Hand-over after the visit to a maker of belt conveyors for grain and feed

They need a two-bolt flange bearing unit: a ready-greased ball bearing in its own mounting, bolted to the conveyor's side plate to carry the end of a roller shaft. They build in series and want 100,000 units a year.

**What it fits**
- Side plate: two M14 bolts, 99 mm apart, shaft midway between them (ISO 3228, size 205).
- Shaft: plain 25 mm, h6, with no shoulder, flat or thread. It passes through the plate.
- Grease guns for DIN 71412 nipple heads.
- Free room on the plate: 145 x 75 mm, and 40 mm out from it.

**Duty**
- 2 kN radial at 500 rpm for 10,000 hours (basic rating life).
- 6 kN radial, standing, when a belt jams.
- Short thrusts of 1.2 kN along the shaft, either way. The belts reverse.
- The side plates are welded and not straightened. The unit must accept a plate up to 2.5 degrees out of square.
- Grain dust and rain splash, -10 to 100 °C at the bearing.

**Handling and service**
- At most 0.7 kg each, so that a carton of 20 can be lifted by hand.
- Fitters have hand tools only. It must go on the shaft, line itself up and lock without a press or a puller.
- A worn bearing must be changed on site and the mounting used again. Their stores want to buy the replacement from any supplier.

**Price**
They compare us with imported units. We need a works cost under 4 euros at this volume.

# The design

**What the plate and the belt ask for**

The radial duty is 2 kN for 500 x 60 x 10,000 = 300 million turns. That needs a dynamic rating of 2 x 300^(1/3) = 13.4 kN. The jam needs a static rating above 6 kN. Thrust comes from both sides, so the bearing, its seat and its grip on the shaft must all work both ways.

The crooked plate decides the layout. A deep-groove bearing in a plain bore accepts only a few minutes of arc, not 2.5 degrees. A two-row self-aligning bearing would accept it, but the tilt then happens between its rings. At a seal 8 mm from the ball row, 2.5 degrees puts the shaft 8 x sin 2.5° = 0.35 mm off the lip's centre. That is more than the 0.25 mm by which such a lip is stretched, so grain dust gets in. I put the sphere on the outside instead: a sealed insert swivels as a whole in a spherical seat, and its seals stay concentric. ISO 9628 fixes such inserts for a 25 mm shaft, with a 52 mm sphere, so other suppliers' replacements share these sizes.

**Nine balls, not eight**

The insert has 7.938 mm (5/16 inch) balls on a 38.5 mm pitch circle. Nine give 1.3 x 59.8 x 9^(2/3) x 7.938^1.8 = 14.0 kN dynamic, or (14.0/2)³ = 343 million turns: 11,400 hours. Eight give 12.95 kN and 9,050 hours, which misses. The static rating with nine is 13.85 x 9 x 7.938² = 7.85 kN.

Rings and balls are 100Cr6. The groove radii are 0.52 of the ball diameter, and their sides carry the thrust. The cage is two identical pressings of 0.6 mm DC01 strip, riveted between the balls.

**An iron housing that keeps its grip when hot**

A die-cast aluminium housing would be lighter. But between 20 and 100 °C its seat would outgrow the steel ring by 52 x 80 x 11e-6 = 0.046 mm. The seat is only 0.005 mm tight, so the insert would rattle. Grey cast iron expands almost as steel does, and sand casting it is cheap.

A slab 27 mm high over the whole outline would weigh about 0.6 kg, and rings and balls add nearly 0.2 kg. That breaks the 0.7 kg limit. So only the boss is 27 mm high. A band 30 mm wide and 13 mm thick runs from ear to ear, with 8.5 mm webs beside it. A 1.2 kN pull off the plate puts 600 N on each ear. At the foot of the boss that is 600 x 17 = 10,200 N mm on a 30 x 13 section, or 12 MPa. A 6 kN jam square to the bolt line is worse: it tips the flange over its edge, 34 mm away, and puts 6,000 x 16 / 34 / 2 = 1,410 N on each ear, or 28 MPa.

**Getting the insert in, and out again**

The seat must hold the ring on both sides and still release it on site. A split housing needs a machined joint and screws. I use two loading slots in the mounting side. The insert enters edge first, reaches the sphere's centre and is swung a quarter turn. With a shaft through it, it cannot swing back. The core that forms the recess also forms the slots, so they need no cutting.

The slots are about 26 mm wide and reach 16.5 mm from the face, 0.5 mm past the seat's equator. They lie toward the bolts, where the ears back them up. Above the band 4.6 mm of wall remains outside them. They remove the front half of the seat over about 60 degrees each, so a load toward a bolt rests mainly on the rear half. If that half carried all 6 kN, its mean pressure would be 6,000 / (52 x 4.65) = 25 MPa.

A small pin in the outer ring stands in one slot and stops the ring from creeping round.

**Locking on a plain shaft that reverses**

An eccentric collar tightens in one direction of rotation, and these belts reverse. Two cup-point set screws, 120 degrees apart, hold equally both ways. At 4.5 N m each presses with 4.5 / (0.2 x 0.006) = 3.75 kN, and together they push the shaft against the far side of the bore with another 3.75 kN. At friction 0.15 that holds 0.15 x 11.25 = 1.7 kN. The ring is 4 mm thick, and about 2.5 mm of full thread engages. M6 x 0.75 gives 3.3 turns there; the coarse pitch of 1 would give 2.5.

The screws are 6 mm long, so when tight they stand 2 mm out of the ring and turn with it. Bare, they could catch the sleeve of someone greasing the bearing. A smooth rubber ring, 3 mm thick, therefore sits round the inner ring's long end. The screws pass through two holes in it, which keeps it in place, and their heads lie 1 mm below its surface.

**Dust out, grease in**

Each side has two barriers. A steel slinger turns with the inner ring, and its 44 mm rim runs inside the outer ring's 45 mm mouth with a 0.5 mm gap. Behind it a nitrile lip, 0.5 mm smaller than its land, leans outward. Dirt presses it shut, while surplus grease lifts it and escapes.

Grease enters through a nipple in a rib on the boss, runs round a groove in the seat and passes a 1.6 mm hole in the outer ring. At 3 degrees the hole moves 1.36 mm across the 2.5 mm groove. A 2.8 mm countersink keeps about half its mouth open, still more than the area of the hole.

**Making 100,000 a year under the cost aim**

- Housing: sand cast with 2 degrees of draft outside, and painted. Face, seat and groove are then turned in one chucking, which keeps the seat true to the face. The holes are drilled and tapped, and the cut edges that a hand meets are broken 0.3 to 0.5 mm.
- Rings: turned from annealed tube, drilled soft, hardened and ground. The inner ring is hardened only at raceway and seal lands, so the threaded end stays tough.
- Cage halves, seal carriers and slingers: pressed from strip. Each is the same on both sides, so three sets of tools make six pieces.
- Seal lips: compression moulded onto their carriers. The ring over the set screws is moulded from the same rubber and punched for the screws.

Balls, rivets, set screws, the stop pin and the grease nipple are bought ready-made.

**Order of assembly**

1. Press the stop pin into the outer ring.
2. Push the inner ring to one side, feed in the balls, then centre the ring and space them.
3. Close the cage halves with nine rivets.
4. Wash, add 2.5 cm³ of lithium grease, lay in the seals and roll their rims into the ring's grooves.
5. Press on the slingers; sleeves that stop on the inner ring's ends set their depth.
6. Pass the insert through the slots and swing it upright.
7. Slip the rubber ring over the inner ring's long end, start the set screws through its holes, fit the nipple and check the swivel torque, 5 to 15 N m.

**Check against the brief**

- Bolts and shaft: met. Two 16 mm holes lie 99 mm apart; the bore is ground to 25.01 mm.
- Room: met. 130 x 68 x 35.8 mm, and 36.6 mm high at full tilt, in a free room of 145 x 75 x 40 mm.
- Mass: met, 0.6 kg.
- Life: met, 11,400 hours at 2 kN and 500 rpm.
- Jam load: the balls' rating of 7.85 kN meets it. The casting is still to be proof loaded.
- Thrust: 1.7 kN by estimate against 1.2 kN, but that leaves out the torque which the screws' locking patches take. It must be measured and the tightening torque set to suit, then the grip is to be tested on an h6 shaft.
- Plate out of square: met. The insert tilts 3 degrees and its short end still clears the plate by 0.9 mm.
- Dust, splash and temperature: to be tested.
- Greasing: the DIN 71412 nipple suits their guns. Its head ends 45.5 mm from the shaft's axis, and on that line the free room ends at 37.5 / cos 45° = 53 mm, so the buyer must say whether a gun can reach in from outside.
- Hand fitting: the screws need only a 3 mm key. That the shaft swings the insert into line is to be tested.
- Bearing change on site: with the unit off the shaft, and the set screws and their rubber ring taken off, the insert swings out through the slots. Another supplier's insert is to be tested for swivel torque, since ours are matched to the seat, for a grease hole that meets the groove, and for set screws that meet the holes in the rubber ring.
- Cost: not costed, so the 4 euro limit isn't shown to be kept until casting, machining and bought pieces are priced. The one-core iron casting, the uncut slots and the shared pressings serve it.

Trade-offs I accept, and points still open:
- The smooth rubber ring and the shaft's end still turn in the open, so the machine's guard must cover them before the belt runs. That guard belongs to the conveyor and is not in the model. The buyer has yet to confirm it, so this hazard stays open.
- Only 2.95 mm of seat parts the grease groove from the slots, and less on a casting whose core has shifted. The casting drawing must still limit that shift.
- The thick ears freeze after the thinner walls, so each may need a riser that is cut off and ground.
- The swivel torque is on the easy side. This helps the fitter, but only friction and the shaft hold the angle.

design.py (build123d, millimetres) builds the pieces and their assembly, and ends with product, the parts list, where each made piece names the folder of its shop programs. Its other words: bodies: what moves as one, the first standing still; joins: how the copies of a body hold; joints: a tree, each at 0 in the pose drawn; holds_by: the pair that keeps a setting, or hand, or load; stops: copies that meet at the end of a range; couples: gears, screws, belts and cables; order: each copy with the way it comes from, and how far; show: about six seconds of the product at work; stands: false if it is held, hung or bolted down; mounted: what a wall, door or bench holds; set: formed after fitting; comes_out: pulls right out; planet: wheels on a carrier; part_of: the larger machine; carries: the load of its use; yearly: how many are made in a year; spec: the ratings, loads, sizes and flows of such a product; turn: leaves its place by turning; aside: pushed off its place meanwhile; fills: oil, gas, sand, potting or vacuum in a vessel, not drawn.

FILE: design.py
"""Two-bolt flange bearing unit UCFL 205: a sealed ball insert that swivels in a grey iron housing."""
from math import asin, degrees, radians, sqrt, tan

from build123d import *


# Housing: z = 0 is the mounting face, x runs through the bolt holes
BOLT_PITCH, BOLT_HOLE, BOLT_CHAMFER = 99, 16, 0.5  # UCFL 205 flange, for M14 bolts
FLANGE_R, EAR_R, EAR_T = 34, 15.5, 13
FLANK = degrees(asin((FLANGE_R - EAR_R) / (BOLT_PITCH / 2)))
WEB_T, BAND_W = 8.5, 30  # a raised band runs from ear to ear
BOSS_R, HOUSING_H = 33, 27
DRAFT, ROOT_R, EDGE_R = 2, 2, 1.5
SLOPE = tan(radians(DRAFT))
EDGE_BREAK = 0.3  # on the cut edges that a hand meets
RECESS_R, RECESS_WALL, RECESS_DEPTH = 28.3, 6.5, 8.5  # its floor slopes down to the seat
SLOT_W, SLOT_R = 26.6, 28.1  # loading slots
ROW_Z = 16  # mounting face to ball row
SLOT_DEPTH, SLOT_ROOT, SLOT_DRAFT = ROW_Z + 0.5, 1, 1  # the slots end at the seat's equator
SPHERE_D, SEAT_GRIP = 52, 0.005  # ISO 3228 seat, 52 J7; graded inserts are matched to it to swivel at 5 to 15 N m
SEAT_R = (SPHERE_D - SEAT_GRIP) / 2
MOUTH_D = 49.6  # the seat's opening on both sides
TILT, CREEP = 3, 27.6  # degrees that the insert may swivel, and that its pin may go from the slot's middle to its side
GREASE_Z, GROOVE_W, GROOVE_D = 4.7, 2.5, 53.5  # grease groove, from the ball row
PORT_ANGLE, PORT_D, PORT_PITCH = -135, 6, 1  # M6 x 1 for a DIN 71412 nipple
PORT_Z, PORT_TAP, PORT_DRILL = ROW_Z + GREASE_Z, 5.6, 7.2  # only the drill's point opens into the groove
PAD_R, PAD_W, PAD_H = 34.5, 12, 26.8  # a rib on the boss carries the port
NIPPLE_AF, NIPPLE_THREAD, NIPPLE_GAP = 7, 5.5, 1.5  # its taper thread is tight with the hexagon clear of the rib

# Insert: z = 0 is the ball row, +z the long end
BORE, LAND_D, INNER_W, SHORT_END = 25, 33, 34.1, 14.3  # ISO 9628, for a 25 h6 shaft
BORE_PLUS = 0.01  # the middle of the bore's plus tolerance
LONG_END, RING_CHAMFER = INNER_W - SHORT_END, 0.6
OUTER_W, OUTER_FACE, OUTER_MOUTH = 17, 48, 45
OUTER_BORE, SEAL_Z, SEAL_GROOVE_D, SEAL_GROOVE_W = 43.5, 6.3, 46, 1.5
BALLS, BALL_D, PITCH_D, PLAY = 9, 7.938, 38.5, 0.02  # 5/16 inch balls, radial clearance
RACE_R = 0.52 * BALL_D
INNER_RACE = (PITCH_D - BALL_D) / 2 - PLAY / 4 + RACE_R  # radii at which the grooves' centres lie
OUTER_RACE = (PITCH_D + BALL_D) / 2 + PLAY / 4 - RACE_R
CAGE_RATIO = (1 - BALL_D / PITCH_D) / 2  # turns for one of the shaft
BALL_RATIO = -CAGE_RATIO * (PITCH_D + BALL_D) / BALL_D
FEED_D, FEED_MOUTH, FEED_ANGLE = 1.6, 2.8, -90  # grease hole; its countersink keeps it open to the groove at full tilt
PIN_D, PIN_DEPTH = 1.6, 1.6  # the stop pin's blind hole, square to the sphere
PIN_ANGLE, PIN_LEAN = -10, 9.5  # its head is off the middle of a loading slot, and trails as the insert is swung in
SCREW_D, SCREW_PITCH, SCREW_L = 6, 0.75, 6  # ISO 4029 cup point, fine thread, for 4.5 N m
SCREW_Z, SCREW_ANGLES, SCREW_BACK = LONG_END - 5, (-140, -20), 0.1  # tips just clear of the bore
SCREW_MOUTH = 6.6  # countersunk, so that the seal lip slides over unhurt
GUARD_D, GUARD_W, GUARD_LEAD, GUARD_EDGE = 39, 9.4, 2, 0.5  # the screws end 1 mm below its surface; its bore's chamfers clear the slinger's collar
CAGE_T, CAGE_W, CAGE_BEND, POCKET_R, RIVET_D = 0.6, 4, 1, BALL_D / 2 + 0.15, 1.2
RIVET_HOLE, RIVET_HEAD = RIVET_D + 0.1, 2.1
SHEET_T, BEND_R, PRESS_GRIP = 0.5, 0.5, 0.1  # seal carriers and slingers; the collars are sized in a second stroke
CARRIER_D, CARRIER_H, CARRIER_HOLE = OUTER_MOUTH - 0.2, 2.15, 37  # before its rim is rolled into the groove
SLINGER_D, SLINGER_FLAT, SLINGER_SLOPE, COLLAR_H = 44, 39.6, 30, 1.5
SLINGER_DROP = (SLINGER_D - SLINGER_FLAT) / 2 * tan(radians(SLINGER_SLOPE))
SLINGER_Z = OUTER_W / 2 + SLINGER_DROP  # its cone ends level with the outer ring's face
SLINGER_RIM = 2.3
LIP_BORE, LIP_T, LIP_REACH, LIP_LAND, LIP_LAP = LAND_D - 0.5, 0.8, 2.1, 0.5, 1.5

BASE = (Align.CENTER, Align.CENTER, Align.MIN)
TOP = (Align.CENTER, Align.CENTER, Align.MAX)
BALL_PLACES = PolarLocations(PITCH_D / 2, BALLS).locations
RIVET_PLACES = PolarLocations(PITCH_D / 2, BALLS, 180 / BALLS).locations


def radial(angle, r, z):
    """The place at radius r and height z whose own z points away from the axis."""
    return Rot(0, 0, angle) * Pos(r, 0, z) * Rot(0, 90, 0)


PORT = radial(PORT_ANGLE, PAD_R, PORT_Z)
FEED = radial(FEED_ANGLE, sqrt(SPHERE_D ** 2 / 4 - GREASE_Z ** 2), GREASE_Z)
PIN_SEAT = Rot(0, 0, PIN_ANGLE) * Rot(0, PIN_LEAN, 0) * radial(0, SPHERE_D / 2, 0)


def span(r0, r1, z0, z1):
    """The corners of a rectangle in a half section."""
    return (r0, z0), (r1, z0), (r1, z1), (r0, z1)


def corner(sketch, r, z):
    """The corner of a sketch that lies nearest to (r, z)."""
    return sketch.vertices().sort_by_distance((r, z))[0]


def drilled(d, depth):
    """A blind hole below z = 0, with the drill's point."""
    with BuildPart() as hole:
        with BuildSketch(Plane.XZ):
            Polygon((0, 0), (d / 2, 0), (d / 2, -depth), (0, -depth - 0.3 * d), align=None)
        revolve()
    return hole.part


def housing_body():
    """The flange, band, boss and the nipple's rib as cast."""
    with BuildPart() as pad:
        with BuildSketch(), Locations((PAD_R + PORT_Z * SLOPE - PAD_W / 2, 0)):
            RectangleRounded(PAD_W, PAD_W, PAD_W / 4)
        extrude(amount=PAD_H, taper=DRAFT)
        fillet(pad.edges().group_by(Axis.Z)[-1], ROOT_R)
    with BuildPart() as body:
        with BuildSketch():
            with BuildLine():
                crowns = [CenterArc((0, 0), FLANGE_R, side * 90 - FLANK, 2 * FLANK) for side in (1, -1)]
                ears = [CenterArc((side * BOLT_PITCH / 2, 0), EAR_R, FLANK - side * 90, 180 - 2 * FLANK) for side in (1, -1)]
                for k in (0, 1):
                    Line(ears[k] @ 1, crowns[k] @ 0)
                    Line(crowns[k] @ 1, ears[1 - k] @ 0)
            make_face()
        extrude(amount=EAR_T, taper=DRAFT)
        with BuildSketch(Plane.YZ) as steps:  # the web on each side of the band
            Polygon((BAND_W / 2, WEB_T), (2 * FLANGE_R, WEB_T), (BAND_W / 2 - ROOT_R, HOUSING_H), align=None)
            fillet(corner(steps, BAND_W / 2, WEB_T), ROOT_R)
            mirror(about=Plane.YZ)
        extrude(amount=BOLT_PITCH, both=True, mode=Mode.SUBTRACT)
        fillet(body.edges().filter_by(Axis.X).group_by(Axis.Z)[-1], EDGE_R)
        fillet(body.edges().filter_by(Axis.X, reverse=True).filter_by(lambda e: e.bounding_box().min.Z > WEB_T / 2), EDGE_R)
        with BuildSketch():
            Circle(BOSS_R)
        extrude(amount=HOUSING_H, taper=DRAFT)
        fillet(body.faces().filter_by(GeomType.CONE).sort_by(Axis.Z)[-1].edges().filter_by(GeomType.LINE, reverse=True), ROOT_R)
        add(pad.part.rotate(Axis.Z, PORT_ANGLE))
        fillet(body.edges(Select.NEW).filter_by_position(Axis.Z, 1, HOUSING_H), ROOT_R)
    return body.part


def housing_recess():
    """The room that is cast into the mounting face, with the two loading slots."""
    with BuildPart() as room:
        with BuildSketch() as slots:
            Circle(SLOT_R)
            Rectangle(BOLT_PITCH, SLOT_W, mode=Mode.INTERSECT)
            fillet(slots.vertices().filter_by(lambda v: abs(v.Y) > 1), ROOT_R)
        extrude(amount=SLOT_DEPTH, taper=SLOT_DRAFT)
        fillet(room.edges().group_by(Axis.Z)[-1], SLOT_ROOT)
        with BuildSketch(Plane.XZ) as recess:
            Polygon((0, 0), (RECESS_R, 0), (RECESS_R - RECESS_WALL * SLOPE, RECESS_WALL),
                    (MOUTH_D / 2 - 1, RECESS_DEPTH), (0, RECESS_DEPTH), align=None)
            fillet(corner(recess, RECESS_R, RECESS_WALL), EDGE_R)
        revolve()
    return room.part


def make_housing():
    with BuildPart() as housing:
        add(housing_body())
        add(housing_recess(), mode=Mode.SUBTRACT)
        with BuildSketch(Plane.XZ) as seat:
            with Locations((0, ROW_Z)):
                Circle(SEAT_R)
                Rectangle(MOUTH_D, 2 * HOUSING_H)
            with Locations((0, ROW_Z + GREASE_Z)):
                Rectangle(GROOVE_D, GROOVE_W)
            split(bisect_by=Plane.YZ)
        revolve(mode=Mode.SUBTRACT)
        flats = housing.faces().filter_by(Plane.XY).sort_by(Axis.Z)
        chamfer([*flats[0].edges(), *flats[-1].inner_wires()[0].edges()], EDGE_BREAK)
        with Locations(Rot(180, 0, 0)), GridLocations(BOLT_PITCH, 0, 2, 1):
            CounterSinkHole(BOLT_HOLE / 2, BOLT_HOLE / 2 + BOLT_CHAMFER, counter_sink_angle=90)
        with Locations((0, 0, EAR_T)), GridLocations(BOLT_PITCH, 0, 2, 1):
            CounterSinkHole(BOLT_HOLE / 2, BOLT_HOLE / 2 + EDGE_BREAK, counter_sink_angle=90)
        with Locations(PORT):
            Hole(PORT_D / 2, PORT_TAP)
        add(PORT * drilled(PORT_D - PORT_PITCH, PORT_DRILL), mode=Mode.SUBTRACT)
    return housing.part


def make_outer_ring():
    with BuildPart() as ring:
        with BuildSketch(Plane.XZ):
            Polygon((OUTER_BORE / 2, OUTER_W / 2), (OUTER_FACE / 2, OUTER_W / 2), ((OUTER_FACE + OUTER_W) / 2, 0),
                    (OUTER_FACE / 2, -OUTER_W / 2), (OUTER_BORE / 2, -OUTER_W / 2), align=None)  # bore, faces and chamfers
            Circle(SPHERE_D / 2, mode=Mode.INTERSECT)
            for side in (1, -1):
                with Locations((0, side * OUTER_W / 2)):
                    Rectangle(OUTER_MOUTH, OUTER_W - 2 * SEAL_Z, mode=Mode.SUBTRACT)
                with Locations((0, side * (SEAL_Z + SEAL_GROOVE_W / 2))):
                    Rectangle(SEAL_GROOVE_D, SEAL_GROOVE_W, mode=Mode.SUBTRACT)
            with Locations((OUTER_RACE, 0)):
                Circle(RACE_R, mode=Mode.SUBTRACT)
        revolve()
        with Locations(FEED * Pos(0, 0, 0.5)):
            CounterSinkHole(FEED_D / 2, FEED_MOUTH / 2 + 0.5, (SPHERE_D - PITCH_D) / 2, 90)
        add(PIN_SEAT * drilled(PIN_D, PIN_DEPTH), mode=Mode.SUBTRACT)
    return ring.part


def make_inner_ring():
    with BuildPart() as ring:
        with BuildSketch(Plane.XZ) as section:
            Polygon(*span((BORE + BORE_PLUS) / 2, LAND_D / 2, -SHORT_END, LONG_END), align=None)
            chamfer(section.vertices(), RING_CHAMFER)
            with Locations((INNER_RACE, 0)):
                Circle(RACE_R, mode=Mode.SUBTRACT)
        revolve()
        with Locations(*[radial(angle, LAND_D / 2, SCREW_Z) for angle in SCREW_ANGLES]):
            CounterSinkHole(SCREW_D / 2, SCREW_MOUTH / 2, SCREW_L, 90)
    return ring.part


def cage_form(lift, r):
    """A disc of radius r with a dome over each ball: all that lies under the surface `lift` above a cage half's inner face."""
    with BuildPart() as dome:
        with BuildSketch(Plane.XZ) as section:
            Circle(POCKET_R + lift)
            Polygon(*span(0, BALL_D, -BALL_D, lift), align=None)
            fillet(corner(section, POCKET_R, lift), CAGE_BEND + CAGE_T - lift)
            Polygon(*span(0, POCKET_R + CAGE_T + 2 * CAGE_BEND, -CAGE_T, BALL_D), align=None, mode=Mode.INTERSECT)
        revolve()
    with BuildPart() as form:
        with Locations((0, 0, lift)):
            Cylinder(r, BALL_D + lift, align=TOP)
        with Locations(BALL_PLACES):
            add(dome.part)
    return form.part


def make_cage_half():
    with BuildPart() as half:
        with BuildSketch():
            Circle((PITCH_D + CAGE_W) / 2)
            Circle((PITCH_D - CAGE_W) / 2, mode=Mode.SUBTRACT)
        extrude(amount=BALL_D)
        add(cage_form(CAGE_T, PITCH_D), mode=Mode.INTERSECT)
        add(cage_form(0, PITCH_D), mode=Mode.SUBTRACT)
        with Locations(RIVET_PLACES):
            Hole(RIVET_HOLE / 2)
    return half.part


def make_seal_carrier(d=SEAL_GROOVE_D, height=SEAL_GROOVE_W):
    """A shallow cup, its rim rolled out to fill the outer ring's groove; z = 0 is the face that sits on the shoulder."""
    hole, rim = CARRIER_HOLE / 2, d / 2
    with BuildPart() as carrier:
        with BuildSketch(Plane.XZ) as section:
            Polygon((hole, 0), (rim, 0), (rim, height), (rim - SHEET_T, height), (rim - SHEET_T, SHEET_T), (hole, SHEET_T), align=None)
            fillet(corner(section, rim - SHEET_T, SHEET_T), BEND_R)
            fillet(corner(section, rim, 0), BEND_R + SHEET_T)
        revolve()
    return carrier.part


def make_seal_lip():
    """Rubber round the carrier's inner edge, with a lip that leans outward onto the inner ring."""
    edge, tip = CARRIER_HOLE / 2, LIP_BORE / 2
    with BuildPart() as lip:
        with BuildSketch(Plane.XZ):
            Polygon((edge + LIP_LAP, SHEET_T), (edge + LIP_LAP, SHEET_T + LIP_T), (edge - LIP_T, SHEET_T + LIP_T), (tip + LIP_T / 2, LIP_REACH),
                    (tip, LIP_REACH), (tip, LIP_REACH - LIP_LAND), (edge - LIP_T, 0), (edge, 0), (edge, SHEET_T), align=None)
        revolve()
    return lip.part


def slinger_sides():
    """The slinger's outer and inner side in a half section, from collar to rim: (r, z), and the radius of each bend."""
    hole, flat, rim, wide = (LAND_D - PRESS_GRIP) / 2, SLINGER_FLAT / 2, SLINGER_D / 2, BEND_R + SHEET_T
    crease, knee = (SHEET_T * tan(radians(angle / 2)) for angle in (SLINGER_SLOPE, 90 - SLINGER_SLOPE))
    outer = [(hole + SHEET_T, COLLAR_H), (hole + SHEET_T, 0, BEND_R), (flat, 0, wide), (rim, -SLINGER_DROP, wide), (rim, -SLINGER_RIM)]
    inner = [(hole, COLLAR_H), (hole, -SHEET_T, wide), (flat - crease, -SHEET_T, BEND_R),
             (rim - SHEET_T, -SLINGER_DROP - knee, BEND_R), (rim - SHEET_T, -SLINGER_RIM)]
    return outer, inner


def make_slinger():
    """A coned disc with a collar that grips the inner ring and a rim that runs inside the outer ring; z = 0 is its flat outer face."""
    outer, inner = slinger_sides()
    with BuildPart() as slinger:
        with BuildSketch(Plane.XZ) as section:
            Polygon(*[place[:2] for place in inner + outer[::-1]], align=None)
            for r, z, radius in outer[1:-1] + inner[1:-1]:
                fillet(corner(section, r, z), radius)
        revolve()
    return slinger.part


def make_screw_guard():
    """A smooth rubber ring round the inner ring's long end, with the set screws sunk in it; z = 0 is their height. It fits either way up."""
    with BuildPart() as guard:
        with BuildSketch(Plane.XZ) as section:
            Polygon(*span((LAND_D - PRESS_GRIP) / 2, GUARD_D / 2, -GUARD_W / 2, GUARD_W / 2), align=None)
            chamfer(section.vertices().group_by(Axis.X)[0], GUARD_LEAD)
            fillet(section.vertices().group_by(Axis.X)[-1], GUARD_EDGE)
        revolve()
        with Locations(*[radial(angle, GUARD_D / 2, 0) for angle in SCREW_ANGLES]):
            Hole(SCREW_MOUTH / 2, (GUARD_D - BORE) / 2)
    return guard.part


def make_ball():
    with BuildPart() as ball:
        Sphere(BALL_D / 2)
    return ball.part


def round_head(d, height):
    """A spherical cap that stands on z = 0."""
    radius = (d ** 2 / 4 + height ** 2) / (2 * height)
    with BuildPart() as head:
        with Locations((0, 0, height - radius)):
            Sphere(radius)
        split(bisect_by=Plane.XY)
    return head.part


def make_rivet():
    """As closed, with a head at each end. It comes with one head and a shank 2.7 long, whose last 1.5 fill the hole and form the other."""
    with BuildPart() as rivet:
        add(round_head(RIVET_HEAD, 0.6 * RIVET_D))
        Cylinder(RIVET_D / 2, CAGE_T, align=TOP)
        mirror(about=Plane.XY.offset(-CAGE_T))
    return rivet.part


def make_stop_pin():
    """A soft rivet, as pressed home: its shank, 0.4 longer than the hole is deep, has swelled to fill it, even if drilled 0.08 over."""
    grip, head, height = 0.015, 2.8, 1
    with BuildPart() as pin:
        add(round_head(head, height))
        add(drilled(PIN_D + grip, PIN_DEPTH))
    return pin.part


def make_set_screw():
    key, socket, cup, point = 3, 3, 3, 1.2
    with BuildPart() as screw:
        Cylinder(SCREW_D / 2, SCREW_L, align=TOP)
        chamfer(screw.edges().sort_by(Axis.Z)[0], point)
        chamfer(screw.edges().sort_by(Axis.Z)[-1], SCREW_PITCH / 2)
        with BuildSketch():
            RegularPolygon(key / 2, 6, major_radius=False)
        extrude(amount=-socket, mode=Mode.SUBTRACT)
        with Locations((0, 0, -SCREW_L)):
            Cone(cup / 2, 0, cup / 2 * tan(radians(30)), align=BASE, mode=Mode.SUBTRACT)
    return screw.part


def make_grease_nipple():
    """DIN 71412 A; z = 0 is under the hexagon. It is sold with its check ball and spring inside."""
    hexagon, neck, head, height, passage = 3, 4.6, 6.5, 9.5, 2
    with BuildPart() as nipple:
        with BuildSketch():
            RegularPolygon(NIPPLE_AF / 2, 6, major_radius=False)
        extrude(amount=hexagon)
        Cylinder(PORT_D / 2, NIPPLE_THREAD, align=TOP)
        Cylinder(neck / 2, height - head / 2, align=BASE)
        with Locations((0, 0, height - neck / 2)):
            Sphere(head / 2)
        split(bisect_by=Plane.XY.offset(height), keep=Keep.BOTTOM)
        Hole(passage / 2)
    return nipple.part


UNIT = Pos(0, 0, FLANGE_R) * Rot(0, -FLANK, 0) * Rot(-90, 0, 0)
ROW = UNIT * Pos(0, 0, ROW_Z)
SIDES = [ROW, ROW * Rot(180, 0, 0)]
SCREWS = [ROW * radial(angle, BORE / 2 + SCREW_BACK + SCREW_L, SCREW_Z) for angle in SCREW_ANGLES]
PIN = ROW * PIN_SEAT
NIPPLE = UNIT * PORT * Pos(0, 0, NIPPLE_GAP)


def point(place, x=0, y=0, z=0):
    return list((place * Pos(x, y, z)).position)


def way(place, x=0, y=0, z=1):
    return list((place * Pos(x, y, z)).position - place.position)


def copies(name, n):
    return [f"{name}-{k + 1}" for k in range(n)]


if __name__ == "__main__":
    ball, rivet, half, screw = make_ball(), make_rivet(), make_cage_half(), make_set_screw()
    carrier, lip, slinger = make_seal_carrier(), make_seal_lip(), make_slinger()
    assembly = Compound(children=[
        UNIT * make_housing(),  # Housing-1
        ROW * make_outer_ring(),  # Outer ring-1
        ROW * make_inner_ring(),  # Inner ring-1
        *[ROW * place * ball for place in BALL_PLACES],  # Ball
        *[side * half for side in SIDES],  # Cage half
        *[ROW * place * Pos(0, 0, CAGE_T) * rivet for place in RIVET_PLACES],  # Rivet
        *[side * Pos(0, 0, SEAL_Z) * carrier for side in SIDES],  # Seal carrier
        *[side * Pos(0, 0, SEAL_Z) * lip for side in SIDES],  # Seal lip
        *[side * Pos(0, 0, SLINGER_Z) * slinger for side in SIDES],  # Slinger
        ROW * Pos(0, 0, SCREW_Z) * make_screw_guard(),  # Screw guard-1
        *[place * screw for place in SCREWS],  # Set screw
        PIN * make_stop_pin(),  # Stop pin-1
        NIPPLE * make_grease_nipple(),  # Grease nipple-1
    ])

product = {
    "name": "Two-bolt flange bearing unit UCFL 205",
    "yearly": 100000,
    "pieces": {
        "Housing": {"folder": "housing", "material": "cast iron", "finish": "steel", "inside": "#1b3a78 paint"},  # blue all over but for the cut faces, which are bright iron
        "Outer ring": {"folder": "outer_ring", "material": "bearing steel 100Cr6", "finish": "ground steel"},
        "Inner ring": {"folder": "inner_ring", "material": "bearing steel 100Cr6", "finish": "ground steel"},
        "Cage half": {"folder": "cage_half", "material": "steel DC01", "finish": "steel"},
        "Seal carrier": {"folder": "seal_carrier", "material": "steel DC01", "finish": "blackened steel", "set": True},
        "Seal lip": {"folder": "seal_lip", "material": "rubber NBR", "finish": "black rubber"},
        "Slinger": {"folder": "slinger", "material": "steel DC01", "finish": "blackened steel"},
        "Screw guard": {"folder": "screw_guard", "material": "rubber NBR", "finish": "black rubber"},
        "Ball": {"bought": f"BALL {BALL_D}"},
        "Rivet": {"bought": f"RIVET {RIVET_D}x{2 * CAGE_T}"},  # diameter x grip, as closed
        "Stop pin": {"bought": "round head rivet DIN 660 1.6 x 2", "material": "cold-heading steel C10C", "finish": "steel", "grams": 0.06},
        "Set screw": {"bought": "cup point socket set screw ISO 4029 M6 x 0.75 x 6, 45H, with DIN 267-28 locking patch", "material": "alloy steel 42CrMo4", "finish": "blackened steel", "grams": 1,
                      "threads": [{"male": True, "d": SCREW_D, "pitch": SCREW_PITCH, "from": [0, 0, 0], "to": [0, 0, -SCREW_L]}]},
        "Grease nipple": {"bought": "grease nipple DIN 71412 A M6 x 1", "material": "free-cutting steel 11SMnPb30", "finish": "zinc steel", "grams": 3,
                          "threads": [{"male": True, "d": PORT_D, "pitch": PORT_PITCH, "from": [0, 0, 0], "to": [0, 0, -NIPPLE_THREAD]}]},
    },
    "bodies": {
        "housing": ["Housing-1", "Grease nipple-1"],
        "outer": ["Outer ring-1", "Stop pin-1", *copies("Seal carrier", 2), *copies("Seal lip", 2)],
        "inner": ["Inner ring-1", *copies("Slinger", 2), "Screw guard-1"],
        "cage": [*copies("Cage half", 2), *copies("Rivet", BALLS)],
        **{name: [name] for name in copies("Ball", BALLS)},
        "screw 1": ["Set screw-1"],
        "screw 2": ["Set screw-2"],
    },
    "joins": [
        ["Stop pin-1", "Outer ring-1", "press"],
        *[[f"Seal carrier-{k}", "Outer ring-1", "crimp"] for k in (1, 2)],
        *[[f"Seal lip-{k}", f"Seal carrier-{k}", "overmould"] for k in (1, 2)],
        *[[f"Slinger-{k}", "Inner ring-1", "press"] for k in (1, 2)],
        ["Screw guard-1", "Inner ring-1", "press"],
    ],
    "joints": [
        # tilt and lean are the rated angles: they have no stop, and without a shaft and the screw guard the insert swings crosswise and comes out
        {"name": "align", "type": "ball", "on": "housing", "moves": "outer", "at": point(ROW), "axis": way(ROW),
         "range": {"tilt": [-TILT, TILT], "lean": [-TILT, TILT], "turn": [-CREEP - PIN_ANGLE, CREEP - PIN_ANGLE]}, "holds_by": ["Outer ring-1", "Housing-1"]},
        {"name": "shaft", "type": "hinge", "on": "outer", "moves": "inner", "at": point(ROW), "axis": way(ROW)},
        {"name": "orbit", "type": "hinge", "on": "outer", "moves": "cage", "at": point(ROW), "axis": way(ROW)},
        *[{"name": f"ball {k}", "type": "hinge", "on": "cage", "moves": f"Ball-{k}", "at": point(ROW * place), "axis": way(ROW)}
          for k, place in enumerate(BALL_PLACES, 1)],
        # inward, the set screws stop on the machine's shaft within this one turn; without it they screw right through
        *[{"name": f"lock {k}", "type": "screw", "on": "inner", "moves": f"screw {k}", "at": point(place), "axis": way(place, z=-1),
           "pitch": SCREW_PITCH, "range": [-6 * 360, 360], "comes_out": True} for k, place in enumerate(SCREWS, 1)],
    ],
    "stops": [{"joint": "align.turn", "at": at - PIN_ANGLE, "between": ["Stop pin-1", "Housing-1"]} for at in (-CREEP, CREEP)],
    "couples": [
        {"follows": "orbit", "drive": "shaft", "ratio": CAGE_RATIO, "between": ["Ball-1", "Outer ring-1"], "friction": True, "planet": True},
        *[{"follows": f"ball {k}", "drive": "shaft", "ratio": BALL_RATIO, "between": [f"Ball-{k}", "Inner ring-1"], "friction": True, "planet": True}
          for k in range(1, BALLS + 1)],
    ],
    "order": [
        # each lip is moulded onto its carrier, not put on
        *[{"group": f"seal {k}", "steps": [{"put": [f"Seal carrier-{k}"]}, {"put": [f"Seal lip-{k}"], "from": way(side), "travel": 5}]} for k, side in enumerate(SIDES, 1)],
        {"group": "insert", "steps": [
            {"put": ["Outer ring-1"]},
            {"put": ["Stop pin-1"], "from": way(PIN), "travel": 5},
            {"put": ["Inner ring-1"], "from": way(ROW), "travel": 30},
            # all nine balls go in bunched at the wide side, and are spaced only when the inner ring is centred again
            *[{"put": [f"Ball-{k + 1}"], "aside": {"Inner ring-1": way(ROW, -4, 0, 0)}, "path": [way(ROW, -2, 0, 0), way(ROW, z=30)],
               "turn": {"at": point(ROW), "axis": way(ROW), "angle": 180 - (180 + 360 * k / BALLS) % 360}} for k in (4, 5, 3, 6, 2, 7, 1, 8, 0)],
            *[{"put": [f"Cage half-{k}"], "from": way(side), "travel": 25} for k, side in enumerate(SIDES, 1)],
            {"put": copies("Rivet", BALLS), "from": way(ROW), "travel": 25},  # their second heads are closed after fitting
            # the ball row is washed and gets its grease; then each seal is laid in and its rim is rolled into the groove
            *[{"put": [f"@seal {k}"], "from": way(side), "travel": 20} for k, side in enumerate(SIDES, 1)],
            # each slinger's press sleeve bottoms on the inner ring's end, which sets its depth
            *[{"put": [f"Slinger-{k}"], "from": way(side), "travel": 20} for k, side in enumerate(SIDES, 1)],
        ]},
        {"put": ["Housing-1"]},
        # edge first through the loading slots, then swung upright
        {"put": ["@insert"], "turn": {"at": point(ROW), "axis": way(ROW, 1, 0, 0), "angle": 90}, "path": [way(ROW, z=-1.5), way(ROW, 0, 1.5, -3.5), way(ROW, z=-45)]},
        {"put": ["Screw guard-1"], "from": way(ROW), "travel": 20},  # the set screws go in through its holes and keep it there
        *[{"put": [f"Set screw-{k}"], "from": way(place), "travel": 20} for k, place in enumerate(SCREWS, 1)],
        {"put": ["Grease nipple-1"], "from": way(NIPPLE), "travel": 15},
    ],
    "show": [
        {"move": {"align.tilt": TILT}, "seconds": 0.6},
        {"move": {"align.tilt": -TILT}, "seconds": 0.8},
        {"move": {"align.tilt": 0}, "seconds": 0.6},
        {"move": {"lock 1": 360, "lock 2": 360}, "seconds": 1},
        {"move": {"shaft": 1080}, "seconds": 3, "steady": True},
    ],
    "fills": [{"in": "Outer ring-1", "of": "lithium grease NLGI 2", "litres": 0.0025}],  # two fifths of the free room between the seals
    "stands": False,
    "mounted": ["Housing-1"],
    "part_of": "conveyor or fan with a 25 mm shaft",
    "carries": [{"on": ["Inner ring-1"], "newtons": 7850, "at": point(ROW)}],  # static radial rating
    "spec": {
        "grams": 600,
        "size": [None, ROW_Z + LONG_END, 2 * FLANGE_R],
        "mates": [["Housing-1", "UCFL 205", point(UNIT), way(UNIT, z=-1)], ["Inner ring-1", "bore 25 ISO 9628"], ["Grease nipple-1", "DIN 71412 A"]],
        "loads": [{"on": "Inner ring-1", "newtons": 1500, "way": way(ROW), "at": point(ROW)}],  # thrust
        "flows": [{"of": "grease", "bar": 3, "in": point(NIPPLE), "out": point(ROW * radial(FEED_ANGLE, OUTER_BORE / 2 - 1, GREASE_Z)), "bore": FEED_D}],  # at the nipple; the lips vent the ball room
    },
}
